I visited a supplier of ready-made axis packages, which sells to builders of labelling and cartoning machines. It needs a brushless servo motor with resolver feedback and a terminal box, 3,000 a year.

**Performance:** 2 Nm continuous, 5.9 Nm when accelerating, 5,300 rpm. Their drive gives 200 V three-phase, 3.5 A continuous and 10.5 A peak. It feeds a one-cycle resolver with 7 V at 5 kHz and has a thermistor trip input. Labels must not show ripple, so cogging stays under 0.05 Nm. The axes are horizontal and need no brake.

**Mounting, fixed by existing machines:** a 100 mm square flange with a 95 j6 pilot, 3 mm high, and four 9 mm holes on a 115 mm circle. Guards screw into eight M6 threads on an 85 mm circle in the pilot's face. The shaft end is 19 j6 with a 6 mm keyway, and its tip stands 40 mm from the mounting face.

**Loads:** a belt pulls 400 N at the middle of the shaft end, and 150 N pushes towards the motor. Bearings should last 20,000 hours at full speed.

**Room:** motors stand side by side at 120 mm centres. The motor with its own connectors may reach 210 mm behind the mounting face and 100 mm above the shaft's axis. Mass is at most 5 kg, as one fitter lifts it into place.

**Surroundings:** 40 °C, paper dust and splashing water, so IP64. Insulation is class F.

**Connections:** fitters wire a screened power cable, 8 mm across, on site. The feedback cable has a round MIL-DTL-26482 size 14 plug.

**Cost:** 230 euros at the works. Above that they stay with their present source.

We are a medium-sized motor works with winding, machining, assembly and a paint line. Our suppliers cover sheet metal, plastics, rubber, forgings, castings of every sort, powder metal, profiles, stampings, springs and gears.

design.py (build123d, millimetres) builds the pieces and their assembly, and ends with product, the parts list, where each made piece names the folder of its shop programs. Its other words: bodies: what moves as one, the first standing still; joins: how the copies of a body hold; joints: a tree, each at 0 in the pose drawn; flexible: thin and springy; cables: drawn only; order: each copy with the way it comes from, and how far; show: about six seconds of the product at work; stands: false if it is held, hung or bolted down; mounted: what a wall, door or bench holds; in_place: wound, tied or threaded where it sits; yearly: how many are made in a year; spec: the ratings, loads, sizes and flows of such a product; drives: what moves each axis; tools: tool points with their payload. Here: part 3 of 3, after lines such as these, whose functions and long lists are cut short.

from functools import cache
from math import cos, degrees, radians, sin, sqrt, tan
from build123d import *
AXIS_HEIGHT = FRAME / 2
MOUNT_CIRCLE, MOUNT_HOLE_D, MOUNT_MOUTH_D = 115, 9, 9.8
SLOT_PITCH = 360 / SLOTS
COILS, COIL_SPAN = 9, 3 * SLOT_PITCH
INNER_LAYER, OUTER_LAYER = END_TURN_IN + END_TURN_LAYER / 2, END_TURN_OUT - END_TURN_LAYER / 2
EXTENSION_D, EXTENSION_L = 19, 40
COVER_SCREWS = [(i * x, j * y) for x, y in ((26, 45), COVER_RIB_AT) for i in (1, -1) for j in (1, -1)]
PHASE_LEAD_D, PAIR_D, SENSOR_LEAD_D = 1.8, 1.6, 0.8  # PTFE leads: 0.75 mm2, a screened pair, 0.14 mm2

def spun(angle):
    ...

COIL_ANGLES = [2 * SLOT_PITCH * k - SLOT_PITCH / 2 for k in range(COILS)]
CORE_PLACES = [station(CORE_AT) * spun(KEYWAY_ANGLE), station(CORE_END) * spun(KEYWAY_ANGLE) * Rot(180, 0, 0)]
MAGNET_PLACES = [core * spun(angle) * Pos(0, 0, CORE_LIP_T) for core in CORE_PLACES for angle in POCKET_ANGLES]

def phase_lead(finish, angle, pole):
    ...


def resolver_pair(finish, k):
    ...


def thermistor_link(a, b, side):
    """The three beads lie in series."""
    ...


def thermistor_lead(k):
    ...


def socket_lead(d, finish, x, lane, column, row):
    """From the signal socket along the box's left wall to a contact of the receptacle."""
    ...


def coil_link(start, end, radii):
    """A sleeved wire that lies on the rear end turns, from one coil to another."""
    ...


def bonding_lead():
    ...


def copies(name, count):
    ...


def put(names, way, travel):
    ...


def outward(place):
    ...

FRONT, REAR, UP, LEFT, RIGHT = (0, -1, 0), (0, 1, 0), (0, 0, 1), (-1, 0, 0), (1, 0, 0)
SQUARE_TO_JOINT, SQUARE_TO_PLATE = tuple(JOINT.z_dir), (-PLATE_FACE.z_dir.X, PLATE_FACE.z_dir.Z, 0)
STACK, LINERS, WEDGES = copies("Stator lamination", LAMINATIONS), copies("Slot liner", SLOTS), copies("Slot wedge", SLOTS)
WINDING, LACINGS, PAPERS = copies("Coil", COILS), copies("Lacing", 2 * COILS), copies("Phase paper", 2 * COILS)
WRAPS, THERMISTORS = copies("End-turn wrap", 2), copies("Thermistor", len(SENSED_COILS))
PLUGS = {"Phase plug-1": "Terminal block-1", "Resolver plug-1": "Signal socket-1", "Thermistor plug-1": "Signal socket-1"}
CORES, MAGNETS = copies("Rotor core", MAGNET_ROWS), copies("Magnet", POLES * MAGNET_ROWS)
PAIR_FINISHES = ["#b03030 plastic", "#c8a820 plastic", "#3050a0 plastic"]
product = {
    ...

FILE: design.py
    # Power: 200 V three-phase, 3.5 A (10.5 A peak), from the servo drive in its cabinet, which limits the current and holds the fuses,
    #   through the gland to the terminal block; three leads of 0.75 mm2 run from the phase plug to the winding,
    #   whose phases of three coils and 1.14 ohm meet in a star.
    # Earth: the supply's wire is hooked round the screw under the earth clamp, and the gland grips the cable's screen;
    #   a bonding lead of 0.75 mm2 runs from the earth lug to the rear housing.
    #   Earth points, the gland's seat, joint faces and screw seats are masked from paint, which bonds housings, lid and cover.
    # Resolver: 7 V, 5 kHz, 40 mA from the drive, with sine and cosine back; three screened pairs run to the resolver plug,
    #   and from the signal socket to nine contacts of the receptacle, so that each screen is earthed at the drive.
    # Thermistors: 2.5 V, 2 mA from the drive's trip input; three beads in series, one in each phase, end in the thermistor plug,
    #   and two leads run from the signal socket to two more contacts.
    # The stop circuit lies in the drive, and cuts the three phases. There is no brake and no fan.
    "cables": [
        phase_lead("red plastic", 118, 1),
        phase_lead("#d9b92b plastic", 97, 0),
        phase_lead("blue plastic", 62, -1),
        bonding_lead(),
        *[resolver_pair(finish, k) for k, finish in enumerate(PAIR_FINISHES)],
        *[thermistor_lead(k) for k in range(2)],
        thermistor_link(0, 2, -1),
        thermistor_link(2, 1, 1),
        *[coil_link(angle + COIL_SPAN / 2 - 4, angle + 3 * COIL_SPAN / 2 + 4, (INNER_LAYER, OUTER_LAYER)) for angle in COIL_ANGLES[2:8]],
        *[coil_link(angle + COIL_SPAN / 2 - 3, angle + COIL_SPAN / 2 + 2 * SLOT_PITCH - 6, (INNER_LAYER - 0.8, INNER_LAYER - 0.8))
          for angle in (COIL_ANGLES[8], COIL_ANGLES[0])],
        *[socket_lead(PAIR_D, finish, 1.9 * k - 10, 1.9 * k - 25, 3.5 * (1 - k), 1.6) for k, finish in enumerate(PAIR_FINISHES)],
        *[socket_lead(SENSOR_LEAD_D, "white plastic", k - 4.6, k - 19.6, -4 - 1.5 * k, -1.8) for k in range(2)],
    ],
    "order": [
        {"group": "stator", "steps": [
            {"put": [STACK[0]]},
            *[put(name, REAR, 5) for name in STACK[1:]],
            put(LINERS, REAR, 50),
            # The coils are wound on formers; one stroke of the inserter draws them in and pushes the wedges after them
            put(WEDGES, REAR, 50),
            *[{"put": [name], "in_place": "wound"} for name in WINDING],
            put(PAPERS[:COILS], FRONT, 15),
            put(PAPERS[COILS:], REAR, 15),
            put(THERMISTORS, REAR, 10),
            {"put": LACINGS, "in_place": "tied"},
            {"put": WRAPS, "in_place": "wound"},
        ]},
        {"group": "rotor", "steps": [
            {"put": ["Shaft-1"]},
            put("Core key-1", outward(CORE_PLACES[0] * spun(-90)), 10),
            *[put(name, REAR, 115) for name in CORES],
            # The magnets go on unmagnetised, and the banded rotor is magnetised and balanced
            *[put(name, outward(place), 10) for name, place in zip(MAGNETS, MAGNET_PLACES)],
            {"put": ["Rotor band-1"], "in_place": "wound"},
            put(["Rear bearing inner ring-1", "Rear bearing outer ring-1"], REAR, 55),
        ]},
        {"group": "front end", "steps": [
            {"put": ["Front flange-1"]},
            # The insert goes in rough bored; its seat and groove are then finished with the flange held on its pilot
            put("Bearing insert-1", REAR, 25),
            put(["Front bearing inner ring-1", "Front bearing outer ring-1"], REAR, 25),
            put("Bore circlip-1", REAR, 10),
            put("@rotor", REAR, 80),
            put("Shaft circlip-1", FRONT, 60),
            put("Lip seal-1", FRONT, 60),
            put("Housing O-ring-1", REAR, 140),
        ]},
        {"group": "rear end", "steps": [
            {"put": ["Rear housing-1"]},
            put("Wave spring-1", FRONT, 30),
            put("Bearing O-ring-1", FRONT, 25),
            put("Housing O-ring-2", FRONT, 10),
        ]},
        {"put": ["Stator housing-1"]},
        put("@stator", REAR, 65),
        put("Stack pin-1", REAR, 30),
        put("Dowel-1", FRONT, 10),
        put("Dowel-2", REAR, 10),
        put("@front end", FRONT, 145),
        put(copies("Flange screw", 8), FRONT, 30),
        put("@rear end", REAR, 70),
        put(copies("Sealing washer", 4), REAR, 80),
        put(copies("Housing screw", 4), REAR, 80),
        put("Resolver spacer-1", REAR, 55),
        put(["Resolver rotor-1", "Resolver stator-1"], REAR, 50),
        put("Resolver nut-1", REAR, 20),
        put(copies("Resolver clamp", 3), REAR, 35),
        put(copies("Clamp screw", 3), REAR, 40),
        put("Bonding lug-1", REAR, 35),
        put("Bonding washer-1", REAR, 35),
        put("Bonding screw-1", REAR, 40),
        put("Box gasket-1", UP, 10),
        put("Box base-1", UP, 10),
        put(copies("Box screw", 4), UP, 45),
        put("Lead nipple-1", UP, 45),
        # The plugs are passed up through the nipple one by one, and their leads are laid into the bush from the side
        put("Lead bush-1", UP, 40),
        put(["Terminal block-1", "Signal socket-1"], UP, 35),
        put(copies("Block screw", 4), UP, 40),
        put(["Earth lug-1", "Earth clamp-1"], UP, 35),
        put(copies("Earth washer", 2), UP, 35),
        put(copies("Earth screw", 2), UP, 40),
        put("Cable gland-1", REAR, 15),
        put("Receptacle gasket-1", REAR, 10),
        put("Receptacle spacer-1", REAR, 10),
        put("Receptacle gasket-2", REAR, 10),
        put("Receptacle-1", REAR, 25),
        put(copies("Receptacle screw", 4), REAR, 30),
        # The signal socket's leads come with their contacts crimped on, and click into the receptacle
        put(list(PLUGS), UP, 30),
        put("Cover gasket-1", REAR, 40),
        put("Rear cover-1", REAR, 40),
        # Tightened to 0.25 Nm, which squeezes the gasket by a fifth
        put(copies("Cover screw", len(COVER_SCREWS)), REAR, 40),
        {"group": "lid", "steps": [
            {"put": ["Box lid-1"]},
            put("Lid gasket-1", [-v for v in SQUARE_TO_JOINT], 10),
        ]},
        put("@lid", UP, 40),
        put(copies("Lid screw", 2), SQUARE_TO_JOINT, 30),
        put("Rating plate-1", LEFT, 10),
        put(copies("Drive rivet", 4), SQUARE_TO_PLATE, 10),
        put("Label-1", RIGHT, 10),
    ],
    "show": [
        {"move": {"shaft": 180}, "seconds": 1},
        {"move": {"shaft": 360}, "seconds": 1},
        {"move": {"shaft": 0}, "seconds": 1.5},
        {"move": {"shaft": 1440}, "seconds": 3, "steady": True},
    ],
    "stands": False,
    "mounted": ["Front flange-1"],
    "spec": {
        "grams": 4500,
        "volts": 200,
        "watts": 1100,
        "ip": 64,
        "mates": [["Front flange-1", f"PCD {MOUNT_CIRCLE}"]],
        "loads": [
            {"on": "Shaft-1", "newtons": 400, "way": [0, 0, -1], "at": [0, -EXTENSION_L / 2, AXIS_HEIGHT]},
            {"on": "Shaft-1", "newtons": 150, "way": [0, 1, 0], "at": [0, -EXTENSION_L, AXIS_HEIGHT]},
            {"joint": "shaft", "newton_metres": 6},
        ],
    },
}
